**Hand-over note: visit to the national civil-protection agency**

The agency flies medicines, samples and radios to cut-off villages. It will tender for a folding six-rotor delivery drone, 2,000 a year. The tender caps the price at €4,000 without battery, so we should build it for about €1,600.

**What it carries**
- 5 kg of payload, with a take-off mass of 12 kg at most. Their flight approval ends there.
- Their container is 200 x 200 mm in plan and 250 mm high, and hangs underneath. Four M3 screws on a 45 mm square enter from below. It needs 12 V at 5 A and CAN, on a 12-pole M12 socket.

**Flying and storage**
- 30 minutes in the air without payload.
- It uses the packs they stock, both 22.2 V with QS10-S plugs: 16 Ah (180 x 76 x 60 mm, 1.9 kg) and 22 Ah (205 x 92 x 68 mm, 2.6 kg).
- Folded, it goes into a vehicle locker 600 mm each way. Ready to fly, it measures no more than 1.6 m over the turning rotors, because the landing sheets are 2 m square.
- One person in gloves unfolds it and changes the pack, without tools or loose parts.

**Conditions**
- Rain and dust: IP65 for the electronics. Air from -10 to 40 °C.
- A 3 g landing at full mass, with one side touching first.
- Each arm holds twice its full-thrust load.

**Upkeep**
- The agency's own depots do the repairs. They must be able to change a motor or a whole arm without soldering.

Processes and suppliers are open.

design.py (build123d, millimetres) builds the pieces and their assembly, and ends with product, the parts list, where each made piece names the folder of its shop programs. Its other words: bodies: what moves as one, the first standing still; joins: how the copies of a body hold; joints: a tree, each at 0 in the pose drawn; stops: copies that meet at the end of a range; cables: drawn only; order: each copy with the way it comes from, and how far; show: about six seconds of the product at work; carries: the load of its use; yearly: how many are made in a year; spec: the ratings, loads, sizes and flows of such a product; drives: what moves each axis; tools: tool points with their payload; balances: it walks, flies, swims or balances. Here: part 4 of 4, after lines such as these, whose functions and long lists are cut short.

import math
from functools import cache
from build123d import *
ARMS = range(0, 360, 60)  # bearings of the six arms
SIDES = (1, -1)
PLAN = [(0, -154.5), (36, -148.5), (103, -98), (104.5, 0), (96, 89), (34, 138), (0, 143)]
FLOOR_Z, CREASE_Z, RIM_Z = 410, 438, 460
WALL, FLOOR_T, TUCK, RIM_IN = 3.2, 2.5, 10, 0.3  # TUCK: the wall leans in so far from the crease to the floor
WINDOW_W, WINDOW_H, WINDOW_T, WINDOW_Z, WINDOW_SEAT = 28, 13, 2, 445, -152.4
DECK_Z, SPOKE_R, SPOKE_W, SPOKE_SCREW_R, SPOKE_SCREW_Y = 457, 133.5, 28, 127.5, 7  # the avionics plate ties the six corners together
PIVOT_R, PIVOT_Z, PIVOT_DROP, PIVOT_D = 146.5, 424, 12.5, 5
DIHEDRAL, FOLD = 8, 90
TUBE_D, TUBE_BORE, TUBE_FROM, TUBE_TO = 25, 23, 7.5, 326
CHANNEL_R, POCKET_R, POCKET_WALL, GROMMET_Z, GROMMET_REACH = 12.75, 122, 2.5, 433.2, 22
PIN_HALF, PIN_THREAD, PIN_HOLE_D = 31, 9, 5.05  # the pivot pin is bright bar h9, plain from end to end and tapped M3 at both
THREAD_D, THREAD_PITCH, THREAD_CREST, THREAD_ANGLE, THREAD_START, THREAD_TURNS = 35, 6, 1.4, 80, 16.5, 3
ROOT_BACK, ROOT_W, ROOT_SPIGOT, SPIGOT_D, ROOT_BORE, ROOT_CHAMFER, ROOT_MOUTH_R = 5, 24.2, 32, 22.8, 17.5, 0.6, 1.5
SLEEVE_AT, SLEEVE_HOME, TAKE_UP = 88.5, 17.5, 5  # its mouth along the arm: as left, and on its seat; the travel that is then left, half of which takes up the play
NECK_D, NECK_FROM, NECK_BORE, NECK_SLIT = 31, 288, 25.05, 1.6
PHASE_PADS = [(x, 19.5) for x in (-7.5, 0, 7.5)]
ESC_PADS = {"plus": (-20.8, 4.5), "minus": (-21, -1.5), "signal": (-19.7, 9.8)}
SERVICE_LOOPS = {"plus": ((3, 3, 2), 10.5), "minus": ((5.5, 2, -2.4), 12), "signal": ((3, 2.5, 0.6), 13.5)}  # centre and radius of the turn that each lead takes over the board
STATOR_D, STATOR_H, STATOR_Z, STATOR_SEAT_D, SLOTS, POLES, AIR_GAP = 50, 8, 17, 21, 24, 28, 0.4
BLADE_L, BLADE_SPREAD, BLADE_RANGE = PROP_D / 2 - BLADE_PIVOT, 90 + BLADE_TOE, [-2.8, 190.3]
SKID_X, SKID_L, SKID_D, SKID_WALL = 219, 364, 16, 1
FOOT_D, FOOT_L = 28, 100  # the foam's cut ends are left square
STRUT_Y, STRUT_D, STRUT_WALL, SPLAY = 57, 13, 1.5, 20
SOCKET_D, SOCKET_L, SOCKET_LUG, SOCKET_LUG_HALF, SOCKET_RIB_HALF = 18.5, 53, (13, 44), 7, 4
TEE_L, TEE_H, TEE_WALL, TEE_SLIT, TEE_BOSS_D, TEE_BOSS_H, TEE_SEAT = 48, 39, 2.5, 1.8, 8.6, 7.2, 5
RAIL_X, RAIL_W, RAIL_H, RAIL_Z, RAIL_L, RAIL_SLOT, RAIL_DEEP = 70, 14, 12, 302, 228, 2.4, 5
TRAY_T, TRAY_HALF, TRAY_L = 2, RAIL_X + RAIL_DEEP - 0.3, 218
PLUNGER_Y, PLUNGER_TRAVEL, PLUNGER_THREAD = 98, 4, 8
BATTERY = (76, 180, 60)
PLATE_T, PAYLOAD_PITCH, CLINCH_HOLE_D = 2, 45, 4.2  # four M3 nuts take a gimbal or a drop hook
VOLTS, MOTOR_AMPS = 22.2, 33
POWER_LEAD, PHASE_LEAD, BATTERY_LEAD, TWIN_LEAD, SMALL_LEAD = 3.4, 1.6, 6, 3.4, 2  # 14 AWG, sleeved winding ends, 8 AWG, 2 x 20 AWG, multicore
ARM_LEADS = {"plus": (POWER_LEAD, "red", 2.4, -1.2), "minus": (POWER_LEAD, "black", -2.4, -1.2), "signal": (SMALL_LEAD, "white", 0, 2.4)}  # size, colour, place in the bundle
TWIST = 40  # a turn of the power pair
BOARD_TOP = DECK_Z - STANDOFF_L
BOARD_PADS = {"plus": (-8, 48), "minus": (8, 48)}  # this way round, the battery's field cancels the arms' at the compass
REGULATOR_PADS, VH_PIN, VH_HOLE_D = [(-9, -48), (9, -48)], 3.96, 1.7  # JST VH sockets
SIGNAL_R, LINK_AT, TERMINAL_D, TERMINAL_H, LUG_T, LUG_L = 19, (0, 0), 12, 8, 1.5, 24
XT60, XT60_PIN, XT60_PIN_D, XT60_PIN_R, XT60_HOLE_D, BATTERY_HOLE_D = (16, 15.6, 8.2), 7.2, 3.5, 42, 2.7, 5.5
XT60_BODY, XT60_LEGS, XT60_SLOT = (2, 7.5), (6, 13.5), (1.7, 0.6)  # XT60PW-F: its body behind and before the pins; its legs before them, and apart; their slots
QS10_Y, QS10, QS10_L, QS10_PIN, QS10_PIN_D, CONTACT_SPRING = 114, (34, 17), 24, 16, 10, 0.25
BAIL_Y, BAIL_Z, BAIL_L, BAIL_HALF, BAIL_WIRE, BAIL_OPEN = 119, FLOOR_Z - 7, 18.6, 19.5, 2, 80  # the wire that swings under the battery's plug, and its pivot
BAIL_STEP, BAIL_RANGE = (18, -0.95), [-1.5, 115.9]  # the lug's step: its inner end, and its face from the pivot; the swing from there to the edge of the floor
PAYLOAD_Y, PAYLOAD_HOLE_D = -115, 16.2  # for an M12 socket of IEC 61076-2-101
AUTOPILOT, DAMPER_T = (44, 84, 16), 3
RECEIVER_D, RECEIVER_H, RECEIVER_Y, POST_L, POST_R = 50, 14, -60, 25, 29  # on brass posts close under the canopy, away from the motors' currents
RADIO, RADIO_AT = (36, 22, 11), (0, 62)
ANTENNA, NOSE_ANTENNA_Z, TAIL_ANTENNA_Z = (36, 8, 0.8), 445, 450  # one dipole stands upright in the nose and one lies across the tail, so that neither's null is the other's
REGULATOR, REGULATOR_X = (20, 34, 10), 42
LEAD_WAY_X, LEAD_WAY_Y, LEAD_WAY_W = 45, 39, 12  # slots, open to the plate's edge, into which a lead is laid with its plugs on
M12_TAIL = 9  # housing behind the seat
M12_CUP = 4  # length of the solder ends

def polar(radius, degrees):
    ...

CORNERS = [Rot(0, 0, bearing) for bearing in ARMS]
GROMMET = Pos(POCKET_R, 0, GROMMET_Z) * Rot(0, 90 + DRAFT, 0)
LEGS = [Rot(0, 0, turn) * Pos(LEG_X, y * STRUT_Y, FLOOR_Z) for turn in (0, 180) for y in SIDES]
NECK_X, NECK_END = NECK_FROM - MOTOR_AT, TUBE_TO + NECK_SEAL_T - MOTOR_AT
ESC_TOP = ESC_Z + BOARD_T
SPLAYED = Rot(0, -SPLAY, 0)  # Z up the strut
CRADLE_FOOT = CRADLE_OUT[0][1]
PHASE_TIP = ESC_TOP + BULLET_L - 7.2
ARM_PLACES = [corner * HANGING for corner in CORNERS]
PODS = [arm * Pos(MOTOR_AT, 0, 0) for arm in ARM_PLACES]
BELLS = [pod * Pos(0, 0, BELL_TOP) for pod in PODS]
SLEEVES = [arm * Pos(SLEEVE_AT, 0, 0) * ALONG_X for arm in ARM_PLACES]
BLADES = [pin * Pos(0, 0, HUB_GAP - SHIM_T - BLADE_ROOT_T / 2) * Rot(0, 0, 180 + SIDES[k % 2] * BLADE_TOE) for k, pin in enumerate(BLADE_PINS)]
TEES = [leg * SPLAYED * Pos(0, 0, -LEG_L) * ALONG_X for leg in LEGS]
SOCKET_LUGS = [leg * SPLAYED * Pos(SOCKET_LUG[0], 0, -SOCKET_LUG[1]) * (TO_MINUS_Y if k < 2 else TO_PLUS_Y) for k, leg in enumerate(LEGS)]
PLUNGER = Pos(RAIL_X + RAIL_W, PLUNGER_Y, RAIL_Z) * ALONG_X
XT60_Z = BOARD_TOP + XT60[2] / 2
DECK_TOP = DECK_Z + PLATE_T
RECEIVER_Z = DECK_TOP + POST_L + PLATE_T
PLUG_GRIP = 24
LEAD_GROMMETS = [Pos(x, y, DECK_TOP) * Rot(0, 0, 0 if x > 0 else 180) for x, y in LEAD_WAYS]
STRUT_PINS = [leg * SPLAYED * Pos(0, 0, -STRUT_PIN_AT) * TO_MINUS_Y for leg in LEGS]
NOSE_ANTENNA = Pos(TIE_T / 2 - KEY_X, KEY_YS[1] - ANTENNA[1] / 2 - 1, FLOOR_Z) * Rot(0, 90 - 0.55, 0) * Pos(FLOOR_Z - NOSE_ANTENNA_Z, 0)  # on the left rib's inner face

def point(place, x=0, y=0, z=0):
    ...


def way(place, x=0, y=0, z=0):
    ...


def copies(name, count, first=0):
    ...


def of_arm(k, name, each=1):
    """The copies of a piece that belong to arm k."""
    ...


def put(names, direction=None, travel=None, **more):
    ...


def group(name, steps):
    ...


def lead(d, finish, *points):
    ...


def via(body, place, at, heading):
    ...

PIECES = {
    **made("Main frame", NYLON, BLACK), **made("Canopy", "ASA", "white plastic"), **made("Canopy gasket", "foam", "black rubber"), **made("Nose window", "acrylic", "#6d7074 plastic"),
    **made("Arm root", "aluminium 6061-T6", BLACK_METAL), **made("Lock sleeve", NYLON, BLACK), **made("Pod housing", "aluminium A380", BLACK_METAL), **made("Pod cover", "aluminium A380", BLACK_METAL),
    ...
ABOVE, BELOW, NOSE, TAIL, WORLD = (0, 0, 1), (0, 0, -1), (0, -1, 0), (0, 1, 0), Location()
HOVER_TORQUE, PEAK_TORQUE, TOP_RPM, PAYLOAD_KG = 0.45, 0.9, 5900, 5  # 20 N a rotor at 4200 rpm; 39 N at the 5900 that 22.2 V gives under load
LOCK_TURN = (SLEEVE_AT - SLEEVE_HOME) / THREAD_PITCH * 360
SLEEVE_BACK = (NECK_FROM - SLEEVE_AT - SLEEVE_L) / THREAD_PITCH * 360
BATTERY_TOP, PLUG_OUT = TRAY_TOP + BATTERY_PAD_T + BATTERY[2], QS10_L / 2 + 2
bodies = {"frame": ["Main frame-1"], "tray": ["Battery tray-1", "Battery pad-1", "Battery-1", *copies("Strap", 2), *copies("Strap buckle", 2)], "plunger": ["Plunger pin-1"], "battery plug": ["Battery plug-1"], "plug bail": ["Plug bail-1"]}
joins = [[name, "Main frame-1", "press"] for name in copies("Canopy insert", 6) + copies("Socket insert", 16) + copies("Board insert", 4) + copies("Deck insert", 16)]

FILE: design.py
joins += [[name, "Main frame-1", "snap"] for name in copies("Grommet", 6)] + [[name, "Avionics plate-1", "glue"] for name in copies("Lead grommet", 3)]
joins += [[name, "Main frame-1", "glue"] for name in ("Nose window-1", "Canopy gasket-1", "Breather-1", "Antenna-1", "Tail antenna-1")]
joins += [["Battery socket-1", "Main frame-1", "glue"]]  # a bead of sealant round its shroud; its screws hold it
joins += [["Payload socket insert-1", "Payload socket-1", "press"]]
joins += [[name, "Payload plate-1", "press"] for name in copies("Payload nut", 4)] + [[name, "Power board-1", "solder"] for name in copies("Battery terminal", 2)]
joins += [["Status lamp-1", "Nose window-1", "glue"], ["Autopilot-1", "Damping pad-1", "glue"], ["Battery pad-1", "Battery tray-1", "glue"], ["Satellite receiver-1", "Receiver plate-1", "glue"]]
joins += [[name + "-1", "Avionics plate-1", "glue"] for name in ("Damping pad", "Radio", "Avionics regulator", "Payload regulator")]
joins += [[f"Hanger insert-{n + 1}", f"Cradle side-{n // 2 + 1}", "press"] for n in range(4)] + [["Stop pin-1", "Rail-2", "press"]]
joins += [[strap, "Battery-1", "tie"] for strap in copies("Strap", 2)]  # drawn tight and closed by hook and loop
for n in range(4):
    strut, skid, socket, tee = f"Strut-{n + 1}", f"Skid-{n // 2 + 1}", f"Leg socket-{n + 1}", f"Skid tee-{n + 1}"
    joins += [[f"Lug insert-{n + 1}", socket, "press"], [socket, strut, "clamp"], [f"Strut pin-{n + 1}", strut, "press"], [f"Foot-{n + 1}", skid, "press"]]
    joins += [[name, tee, "press"] for name in copies("Tee insert", 3, 3 * n)] + [[tee, strut, "clamp"], [tee, skid, "clamp"]]
joints = [
    {"name": "plunger", "type": "slide", "on": "frame", "moves": "plunger", "at": point(PLUNGER), "axis": way(PLUNGER, z=1), "range": [0, PLUNGER_TRAVEL], "holds_by": ["Plunger body-1", "Plunger pin-1"]},
    {"name": "plug bail", "type": "hinge", "on": "frame", "moves": "plug bail", "at": [0, BAIL_Y, BAIL_Z], "axis": [1, 0, 0], "range": BAIL_RANGE, "holds_by": ["Plug bail-1", "Main frame-1"]},
    {"name": "battery plug", "type": "slide", "on": "frame", "moves": "battery plug", "at": [0, QS10_Y, FLOOR_Z], "axis": list(BELOW), "range": [0, PLUG_OUT], "comes_out": True,
     "after": {"plug bail": BAIL_OPEN}, "holds_by": ["Battery contact-1", "Battery plug-1"]},
    {"name": "tray", "type": "slide", "on": "frame", "moves": "tray", "at": [0, 0, RAIL_Z], "axis": list(TAIL), "range": [0, (TRAY_L + RAIL_L) / 2], "comes_out": True,
     "after": {"plunger": PLUNGER_TRAVEL, "plug bail": BAIL_OPEN, "battery plug": PLUG_OUT, "fold 2": FOLD, "fold 3": FOLD}, "holds_by": ["Plunger pin-1", "Battery tray-1"]}]
stops = [{"joint": "tray", "at": 0, "between": ["Battery tray-1", "Stop pin-1"]}]
stops += [{"joint": "plug bail", "at": end, "between": ["Plug bail-1", "Main frame-1"]} for end in BAIL_RANGE]
drives, arm_steps, propeller_steps, arm_leads = [], [], [], []

for k, (corner, arm, pod) in enumerate(zip(CORNERS, ARM_PLACES, PODS)):
    n, hand = k + 1, ("Blade CCW", "Blade CW")[k % 2]
    one, two, three, four = (lambda name, each=each: of_arm(k, name, each) for each in (1, 2, 3, 4))
    link, rotor, fold, blades = f"arm {n}", f"rotor {n}", f"fold {n}", of_arm(k // 2, hand, 2)
    breather = f"Breather-{n + 1}"  # the first is the body's
    up, down, outward, inward = way(arm, z=1), way(arm, z=-1), way(arm, x=1), way(arm, x=-1)

    bodies[link] = [f"{name}-{n}" for name in ("Arm root", "Arm tube", "Pod housing", "Neck seal", "Pod screw", "Fold buffer", "Speed controller", "Heat pad", "Pod cover", "Cover seal", "Lamp lens", "Wave washer", "Motor base", "Stator", "Winding")]
    bodies[link] += two("Pivot bush") + two("Clamp screw") + two("Clamp nut") + two("Bearing outer ring") + four("Cover washer") + four("Cover screw") + four("Motor washer") + four("Motor screw")
    bodies[link] += two("Root screw") + three("Lead bush") + three("Motor seal") + three("Phase pin") + three("Phase socket") + [breather]
    bodies[f"sleeve {n}"] = one("Lock sleeve") + one("Sleeve ring")
    bodies[rotor] = [f"{name}-{n}" for name in ("Motor bell", "Magnet ring", "Motor shaft", "Shaft shim", "Circlip", "Propeller hub", "Hub plate")]
    bodies[rotor] += [copy for name in ("Bearing inner ring", "Hub screw", "Blade bush", "Disc spring", "Blade washer", "Blade screw") for copy in two(name)] + four("Blade shim")

    # The arm's plug and the motor's stick by their sprung contacts, and the inner rings are a light push fit, so that all come off by hand
    joins += [[f"{a}-{n}", f"{b}-{n}", how] for a, b, how in (
        ("Arm root", "Arm tube", "glue"), ("Pod housing", "Arm tube", "clamp"), ("Heat pad", "Pod cover", "glue"), ("Lamp lens", "Pod cover", "glue"), ("Stator", "Motor base", "glue"),
        ("Magnet ring", "Motor bell", "press"), ("Motor shaft", "Motor bell", "press"), ("Circlip", "Motor shaft", "snap"), ("Arm plug", "Arm socket", "press"),
        ("Fold buffer", "Arm root", "glue"))]
    joins += [join for pin, socket in zip(three("Phase pin"), three("Phase socket")) for join in ([pin, socket, "press"], [socket, f"Speed controller-{n}", "solder"])]
    joins += [[name, f"Arm root-{n}", "press"] for name in two("Pivot bush")] + [[f"Arm socket-{n}", "Power board-1", "solder"], [breather, f"Pod cover-{n}", "glue"]]
    joins += [[name, f"Motor base-{n}", "press"] for name in two("Bearing outer ring")[:1] + three("Lead bush")] + [[name, f"Motor shaft-{n}", "press"] for name in two("Bearing inner ring")]

    joints += [
        {"name": fold, "type": "hinge", "on": "frame", "moves": link, "at": point(corner, PIVOT_R, 0, PIVOT_Z), "axis": way(corner, y=-1), "range": [0, FOLD]},
        # The sleeve slides freely on the tube, and only its last three or four turns are on the stub's thread; here it turns all the way
        {"name": f"lock {n}", "type": "screw", "on": link, "moves": f"sleeve {n}", "at": point(SLEEVES[k]), "axis": inward, "pitch": THREAD_PITCH, "range": [-SLEEVE_BACK, LOCK_TURN],
         "after": {fold: FOLD}, "holds_by": one("Sleeve ring") + one("Arm tube")},
        {"name": rotor, "type": "hinge", "on": link, "moves": rotor, "at": point(BELLS[k]), "axis": (up, down)[k % 2], "after": {fold: FOLD, f"blade {n}a": BLADE_SPREAD, f"blade {n}b": BLADE_SPREAD}}]
    for side, letter in enumerate("ab"):
        name = f"blade {n}{letter}"
        bodies[name] = [blades[side]]
        joints.append({"name": name, "type": "hinge", "on": rotor, "moves": name, "at": point(BLADES[2 * k + side]), "axis": (down, up)[side], "range": BLADE_RANGE,
                       "after": {fold: FOLD}, "holds_by": [four("Blade shim")[2 * side], blades[side]]})
        stops.append({"joint": name, "at": BLADE_RANGE[1], "between": [blades[side], f"Propeller hub-{n}"]})
    stops += [{"joint": fold, "at": 0, "between": [f"Fold buffer-{n}", "Main frame-1"]}, {"joint": fold, "at": FOLD, "between": [f"Arm tube-{n}", "Main frame-1"]},
              {"joint": f"lock {n}", "at": LOCK_TURN, "between": [f"Lock sleeve-{n}", "Main frame-1"]}, {"joint": f"lock {n}", "at": -SLEEVE_BACK, "between": [f"Lock sleeve-{n}", f"Pod housing-{n}"]}]
    drives.append({"joint": rotor, "by": one("Stator") + one("Magnet ring"), "rated": HOVER_TORQUE, "peak": PEAK_TORQUE, "speed": TOP_RPM * 6, "brake": False})

    rings = list(zip(two("Bearing outer ring"), two("Bearing inner ring")))
    arm_steps += [
        # The upper bearing is pressed on the shaft while the bell lies on the anvil; its outer ring then slides into the base, whose lower bearing is backed from below
        group(f"bell {n}", [put(one("Motor bell")), put(one("Motor shaft"), up, 26), put(one("Magnet ring"), down, 5), put(list(rings[1]), down, 20)]),
        group(f"motor {n}", [put(one("Motor base")), put(list(rings[0]), down, 7), put(one("Wave washer"), up, 7),
                             *[put(list(pair), down, 5) for pair in zip(three("Lead bush"), three("Phase pin"))], put(one("Stator") + one("Winding"), up, 18),
                             put(three("Motor seal"), down, 14), put(f"@bell {n}", up, 26), put(one("Shaft shim"), down, 4), put(one("Circlip"), down, 4)]),
        group(f"cover {n}", [put(one("Pod cover")), put(one("Lamp lens"), up, 6), put(one("Heat pad") + [breather], up, 5), put(one("Cover seal"), up, 5)]),
        group(f"controller {n}", [put(one("Speed controller")), put(three("Phase socket"), up, 4)]),
        group(f"pod {n}", [put(one("Pod housing")), put(f"@motor {n}", up, 16), put(four("Motor washer"), down, 22), put(four("Motor screw"), down, 30),
                           put(f"@controller {n}", down, 18), put(f"@cover {n}", down, 8), put(four("Cover washer"), down, 4), put(four("Cover screw"), down, 16), put(one("Neck seal"), inward, 48)]),
        group(f"sleeve {n}", [put(one("Lock sleeve")), put(one("Sleeve ring"), outward, 8)]),
        group(link, [put(one("Arm root")), put(two("Pivot bush")[0], way(arm, y=1), 7), put(two("Pivot bush")[1], way(arm, y=-1), 7), put(one("Fold buffer"), inward, 10),
                     put(one("Arm tube"), outward, ROOT_SPIGOT + 2), put(two("Root screw"), down, 6),
                     put(f"@sleeve {n}", outward, TUBE_TO - SLEEVE_AT + 2), put(f"@pod {n}", outward, TUBE_TO - NECK_FROM + 2), put(two("Clamp screw"), way(arm, y=-1), 16),
                     put(two("Clamp nut"), way(arm, y=1), 6), put(one("Pod screw"), up, 7)]),
        put(f"@{link}", way(corner, x=1), 80), put(one("Pivot pin"), way(corner, y=-1), 2 * PIN_HALF + 2),
        *[put(two(name)[end], way(corner, y=side), 10) for name in ("Pivot washer", "Pivot screw") for end, side in enumerate(SIDES)], put(one("Arm plug"), way(corner, x=1), 10)]
    propeller_steps += [put(one("Propeller hub"), up, 4), put(two("Hub screw"), up, 20), put(two("Blade bush"), up, 8), put(two("Disc spring"), up, 8), put(four("Blade shim")[::2], up, 8),
                        put(blades, up, 20), put(four("Blade shim")[1::2], up, 4), put(one("Hub plate"), up, 4), put(two("Blade washer"), up, 4), put(two("Blade screw"), up, 16)]

    # Each lead takes a turn over the controller, leaves through the neck's seal, runs up the tube, loops over the pivot and enters the body through the grommet.
    # The power pair is twisted all the way, so that its field spares the compass. The drawn path leaves out the turns in the tube, and the 25 of slack for the fold
    mouth = XT60_PIN_R + XT60_BODY[1] + XT60[0]
    for pad, (d, finish, across, rise) in ARM_LEADS.items():
        x, y = ESC_PADS[pad]
        if pad == "signal":
            ends = [via("frame", corner, (POCKET_R - 22, 0, GROMMET_Z + 5.5), (-1, 0, 0.1)), via("frame", corner, (SIGNAL_R + 14, 0, DECK_Z - 9), (-1, 0, 0)),
                    via("frame", corner, (SIGNAL_R, 0, BOARD_TOP + 7), BELOW)]
        else:
            sign, twist = math.copysign(1, across), d / 2 + 0.3
            turns = [(POCKET_R - 8 - TWIST * quarter / 4, *polar(sign * twist, 90 * quarter)) for quarter in range(1, 4)]
            ends = [via("frame", corner, (r, side, GROMMET_Z + rise + z), (-TWIST / (2 * math.pi), -z, side)) for r, side, z in turns]
            ends.append(via("frame", corner, (mouth, sign * XT60_PIN / 2, XT60_Z), (-1, 0, 0)))
        centre, radius = SERVICE_LOOPS[pad]
        loop = [via(link, pod * Pos(centre) * Rot(0, 0, -turn), (0, radius, 0), (1, 0, 0)) for turn in range(0, 181, 45)]
        arm_leads.append(lead(d, finish, via(link, pod, (x, y, ESC_TOP + d / 2), (15, 6, centre[2] - ESC_TOP - d / 2)), *loop, via(link, pod, (NECK_END, across, rise), (-1, 0, 0)),
                              via(link, arm, (TUBE_FROM + ROOT_SPIGOT, across, rise), (-1, 0, 0)), via(link, arm, (2, across, rise + 2), (-1, 0, 0)),
                              via("frame", corner, (POCKET_R + 4, across, GROMMET_Z + rise), (-1, 0, 0)), via("frame", corner, (POCKET_R - 5, across, GROMMET_Z + rise), (-1, 0, 0)), *ends))
    arm_leads += [lead(PHASE_LEAD, "black", via(link, pod, (x, y, STATOR_Z - 1), BELOW), via(link, pod, (x, y, PHASE_TIP), BELOW)) for x, y in PHASE_PADS]

frame_steps = [put("Main frame-1"), put(copies("Canopy insert", 6) + copies("Board insert", 4) + copies("Deck insert", 16), ABOVE, 10), put(copies("Socket insert", 16), BELOW, 8),
               *[put(f"Grommet-{k + 1}", way(corner * GROMMET, z=-1), 7) for k, corner in enumerate(CORNERS)],  # they ride on the arms' leads, and go in with them
               put("Breather-1", ABOVE, 5), put("Nose window-1", NOSE, 5), put("Status lamp-1", TAIL, 10), put(["Battery socket-1", *copies("Battery contact", 2)], ABOVE, 55),
               put(copies("Panel screw", 2), ABOVE, 12), put(["Payload socket-1", "Payload socket insert-1", "Payload socket contacts-1"], ABOVE, 65), put("Payload socket nut-1", BELOW, 10),
               put("Payload cap-1", BELOW, 8), put("Plug bail-1", in_place="threaded"), put("Antenna-1", way(NOSE_ANTENNA, z=1), 4), put("Tail antenna-1", NOSE, 4)]
for n in range(len(LEGS)):
    frame_steps += [group(f"socket {n + 1}", [put(f"Leg socket-{n + 1}"), put(f"Lug insert-{n + 1}", way(SOCKET_LUGS[n], z=1), 8),
                                              put(f"Strut-{n + 1}", way(LEGS[n] * SPLAYED, z=-1), SOCKET_L), put(f"Strut pin-{n + 1}", way(STRUT_PINS[n], z=1), SOCKET_D + 2),
                                              put(f"Lug washer-{n + 1}", way(SOCKET_LUGS[n], z=-1), 4), put(f"Lug screw-{n + 1}", way(SOCKET_LUGS[n], z=-1), 16)]),
                    put(f"@socket {n + 1}", BELOW, 5), put(copies("Socket screw", 4, 4 * n), BELOW, 12)]
leg_steps = []
for side, sign in enumerate(SIDES):
    pair, down_strut = (2 * side, 2 * side + 1), way(LEGS[2 * side] * SPLAYED, z=-1)
    ends = [(0, sign * y, 0) for y in SIDES]
    frame_steps.append(group(f"cradle side {side + 1}", [put(f"Cradle side-{side + 1}"), put(copies("Hanger insert", 2, 2 * side), ABOVE, 10), put(f"Rail-{side + 1}", (-sign, 0, 0), 14)]))
    leg_steps += [group(f"tee {n + 1}", [put(f"Skid tee-{n + 1}"), put(copies("Tee insert", 3, 3 * n), way(TEES[n], z=-1), 10)]) for n in pair]
    leg_steps += [
        group(f"leg {side + 1}", [put(f"Skid-{side + 1}"), *[put(f"@tee {n + 1}", end, SKID_L / 2 - STRUT_Y + TEE_L) for n, end in zip(pair, ends)],
                                  put(f"Foot-{2 * side + 1}", NOSE, FOOT_L + 2), put(f"Foot-{2 * side + 2}", TAIL, FOOT_L + 2)]),
        put(f"@leg {side + 1}", down_strut, TEE_H), put(copies("Tee screw", 6, 6 * side), way(TEES[2 * side], z=1), 14)]
frame_steps += [group("cradle", [put("Payload plate-1"), put(copies("Payload nut", 4), ABOVE, 3), put("@cradle side 1", ABOVE, 4), put("@cradle side 2", ABOVE, 4), put(copies("Rail screw", 6), BELOW, 18),
                                 put("Stop pin-1", ABOVE, 14), put(["Plunger body-1", "Plunger pin-1"], way(PLUNGER, z=1), 12)]),
                put("@cradle", BELOW, 60), put(copies("Hanger washer", 4), ABOVE, 8), put(copies("Hanger screw", 4), ABOVE, 14),
                group("power board", [put("Power board-1"), put(copies("Arm socket", 6) + copies("Battery terminal", 2), ABOVE, 5)]), put("@power board", ABOVE, 50), put(copies("Standoff", 4), ABOVE, 8),
                put("Terminal guard-1", ABOVE, 10), put(copies("Battery lug", 2), ABOVE, 12), put(copies("Terminal washer", 2), ABOVE, 10), put(copies("Terminal screw", 2), ABOVE, 10)]
# The link and both regulators' leads are plugged into the power board while it lies open, and laid into the plate's slots from the side
closing_steps = [
    group("avionics", [put("Avionics plate-1"), *[put(f"Lead grommet-{n + 1}", way(place, x=1), 20) for n, place in enumerate(LEAD_GROMMETS)],
                       put(["Damping pad-1", "Radio-1", "Avionics regulator-1", "Payload regulator-1"], ABOVE, 5), put("Autopilot-1", ABOVE, 5),
                       put(copies("Receiver post", 3), ABOVE, 8), put(copies("Post nut", 3), BELOW, 6), put("Receiver plate-1", ABOVE, 4), put(copies("Post screw", 3), ABOVE, 8),
                       put("Satellite receiver-1", ABOVE, 5)]),
    put("@avionics", ABOVE, 25), put(copies("Plate screw", 4) + copies("Deck screw", 16), ABOVE, 12), put("Canopy gasket-1", ABOVE, 45), put("Canopy-1", ABOVE, 45),
    put(copies("Canopy washer", 6), ABOVE, 5), put(copies("Canopy screw", 6), ABOVE, 12)]
battery_steps = [group("pack", [put("Battery tray-1"), put("Battery pad-1", ABOVE, 3), put("Battery-1", ABOVE, 5),
                                *[put([f"Strap-{n}", f"Strap buckle-{n}"], in_place="threaded") for n in (1, 2)]]),
                 put("@pack", TAIL, (TRAY_L + RAIL_L) / 2 + 2, aside={"Plunger pin-1": [PLUNGER_TRAVEL, 0, 0]})]


def frame_lead(d, finish, *stations):
    return lead(d, finish, *[via("frame", WORLD, at, heading) for at, heading in stations])


# Supply and signals
# 22.2 V rail: the 6S pack, by 8 AWG leads and the QS10-S plug, to the power board and its current sensor; 74 A in a full-load hover, 202 A for seconds at full throttle.
#   Each motor (33 A peak) plugs by three pins into the 40 A controller in its pod, which a 14 AWG pair reaches from a fused XT60 socket on the board. The pod's lamp is on the controller.
#   The turn that its leads take in the pod is 80 of slack: with the cover off, the controller pulls off the pins and swings clear, and the motor's four screws lie free.
# 5 V rail: the avionics regulator, 3 A; through the autopilot it feeds the radio, the satellite receiver and the status lamp.
# 12 V rail: the payload regulator, 5 A, to the capped M12 socket in the floor: four contacts each for plus and minus, and from the autopilot two for CAN and two for servo pulses.
# Throttle: autopilot, link cable, power board, and a signal lead to each controller. The motors have no brakes or encoders.
# Stop: the arming switch on the pilot's transmitter takes the throttle pulses away, and each controller then shuts off. Pulling the battery plug isolates everything.
# Protection: each controller limits its current and its temperature; a 50 A fuse for each arm, and one in each regulator. As on all such aircraft nothing cuts the pack off in flight.
# Each two-core or multicore lead is drawn as one cable, and its small keyed plug is left out
body_leads = []
for sign, pole, finish in ((-1, "plus", "red"), (1, "minus", "black")):
    x, (pad_x, pad_y), grip = sign * QS10_PIN / 2, BOARD_PADS[pole], FLOOR_Z - PLUG_GRIP
    body_leads += [  # the pack's leads hang in a slack loop, so that the tray can't pull at the plug
        lead(BATTERY_LEAD, finish, via("tray", WORLD, (x, BATTERY[1] / 2, BATTERY_TOP - 40), TAIL), via("tray", WORLD, (x, QS10_Y + 10, BATTERY_TOP - 16), (0, -0.1, 1)),
             via("battery plug", WORLD, (x, QS10_Y, grip), ABOVE)),
        frame_lead(BATTERY_LEAD, finish, ((x, QS10_Y, FLOOR_Z + QS10_L), ABOVE), ((x, QS10_Y - 16, FLOOR_Z + QS10_L + 13), NOSE), ((pad_x, pad_y + LUG_L, BOARD_TOP + TERMINAL_H + 4), NOSE))]
pilot_z, pilot_end = DECK_TOP + DAMPER_T + 8, AUTOPILOT[1] / 2
for sign, (x, y) in zip((-1, 1), REGULATOR_PADS):  # battery to each regulator
    body_leads.append(frame_lead(TWIN_LEAD, "red", ((x, y, BOARD_TOP + 10), ABOVE), ((sign * 27, -46, DECK_Z - 12), (sign, 0.2, 0)), ((sign * LEAD_WAY_X, -LEAD_WAY_Y, DECK_Z + 1), (0, 0.2, 1)),
                                 ((sign * REGULATOR_X, -REGULATOR[1] / 2, DECK_TOP + 6), TAIL)))
socket_top = FLOOR_Z + FLOOR_T + M12_TAIL + M12_CUP
body_leads += [
    frame_lead(SMALL_LEAD, "red", ((-REGULATOR_X, REGULATOR[1] / 2, DECK_TOP + 6), TAIL), ((-30, 30, pilot_z), (1, 0, 0)), ((-AUTOPILOT[0] / 2, 30, pilot_z), (1, 0, 0))),  # 5 V
    frame_lead(TWIN_LEAD, "red", ((REGULATOR_X, REGULATOR[1] / 2, DECK_TOP + 6), TAIL), ((54, 31, DECK_TOP + 8), (1, 0, 0)), ((64, 12, DECK_TOP + 5), NOSE), ((48, -68, DECK_TOP + 5), (-0.6, -1, 0)),
               ((14, PAYLOAD_Y + 6, DECK_Z - 5), (-0.6, -0.5, -0.7)), ((3, PAYLOAD_Y, socket_top), BELOW)),  # 12 V
    frame_lead(SMALL_LEAD, "white", ((-14, -pilot_end, pilot_z - 3), NOSE), ((-12, -90, DECK_TOP + 4), (0, -1, -0.2)), ((-3, PAYLOAD_Y, socket_top), BELOW)),  # payload's signals
    frame_lead(SMALL_LEAD, "white", ((-AUTOPILOT[0] / 2, LEAD_WAY_Y, pilot_z), (-1, 0, 0)), ((-LEAD_WAY_X, LEAD_WAY_Y, DECK_Z + 1), BELOW), ((-30, 30, DECK_Z - 9), (1, -0.8, 0)),
               ((-6, 6, DECK_Z - 11), (1, -1, -0.5)), ((*LINK_AT, BOARD_TOP + 7), BELOW)),  # link
    frame_lead(SMALL_LEAD, "black", ((AUTOPILOT[0] / 2, -26, pilot_z), (1, 0, 0)), ((36, -36, RECEIVER_Z - 5), (0.2, -0.5, 1)), ((37, RECEIVER_Y + 6, RECEIVER_Z + 6), (-0.3, -1, 0)),
               ((RECEIVER_D / 2, RECEIVER_Y, RECEIVER_Z + 5), (-1, 0, 0))),  # receiver
    frame_lead(SMALL_LEAD, "black", ((0, pilot_end, pilot_z - 3), TAIL), ((0, RADIO_AT[1] - RADIO[1] / 2, pilot_z - 4), TAIL)),  # radio
    frame_lead(SMALL_LEAD, "black", ((8, -pilot_end, pilot_z), NOSE), ((8, -96, pilot_z - 2), NOSE), ((4, -128, WINDOW_Z + 6), (-0.3, -1, -0.6)), ((0, WINDOW_SEAT + 7, WINDOW_Z), NOSE))]  # lamp
radio_z, feed = DECK_TOP + 6, point(NOSE_ANTENNA, z=ANTENNA[2])
body_leads += [  # coaxial leads from the radio, each to the middle of its dipole
    frame_lead(1.4, "black", ((-RADIO[0] / 2, RADIO_AT[1], radio_z), (-1, 0, 0)), ((-64, 34, radio_z), NOSE), ((-48, -68, radio_z), (0.5, -1, 0)), ((-12, -124, NOSE_ANTENNA_Z + 4), (0.2, -1, -0.3)),
               (feed, (-1, -0.8, 0))),
    frame_lead(1.4, "black", ((RADIO[0] / 2, RADIO_AT[1], radio_z), (1, 0, 0)), ((30, 80, radio_z), TAIL), ((0, PLAN[-1][1] - WALL - ANTENNA[2] + 0.15, TAIL_ANTENNA_Z), (-0.3, 1, -0.3)))]

NUMBERS = range(1, len(ARMS) + 1)
product = {
    "name": "Folding hexacopter", "yearly": 2000, "pieces": PIECES, "bodies": bodies, "joins": joins, "joints": joints, "stops": stops, "drives": drives, "balances": True,
    "tools": [{"on": "Payload plate-1", "at": [0, 0, CRADLE_FOOT - PLATE_T], "payload_kg": PAYLOAD_KG}],
    "carries": [{"on": ["Payload plate-1"], "newtons": round(PAYLOAD_KG * 9.81)}],
    "cables": arm_leads + body_leads,
    "order": frame_steps + leg_steps + battery_steps + arm_steps + closing_steps + propeller_steps + [put("Battery plug-1", BELOW, PLUG_OUT, aside={"Plug bail-1": [0, 6, 0]})],
    "show": [{"move": {f"fold {n}": FOLD for n in NUMBERS}, "seconds": 1.5}, {"move": {f"lock {n}": LOCK_TURN for n in NUMBERS}, "seconds": 1.2},
             {"move": {f"blade {n}{letter}": BLADE_SPREAD for n in NUMBERS for letter in "ab"}, "seconds": 0.8}, {"light": True, "seconds": 0.3},
             {"move": {f"rotor {n}": 1800 for n in NUMBERS}, "seconds": 3, "steady": True}],
    "spec": {"grams": 7050,
             "size": [None, None, 500],
             "volts": VOLTS, "watts": 1650, "run_hours": 0.5,  # the power is that of a hover at 12 kg, the time that of a flight without payload
             "ip": 65,  # of the body and the pods; the motors are ventilated, varnished and drain
             "loads": [{"joint": "fold 1", "newton_metres": 28}]},  # twice the moment of full thrust
}
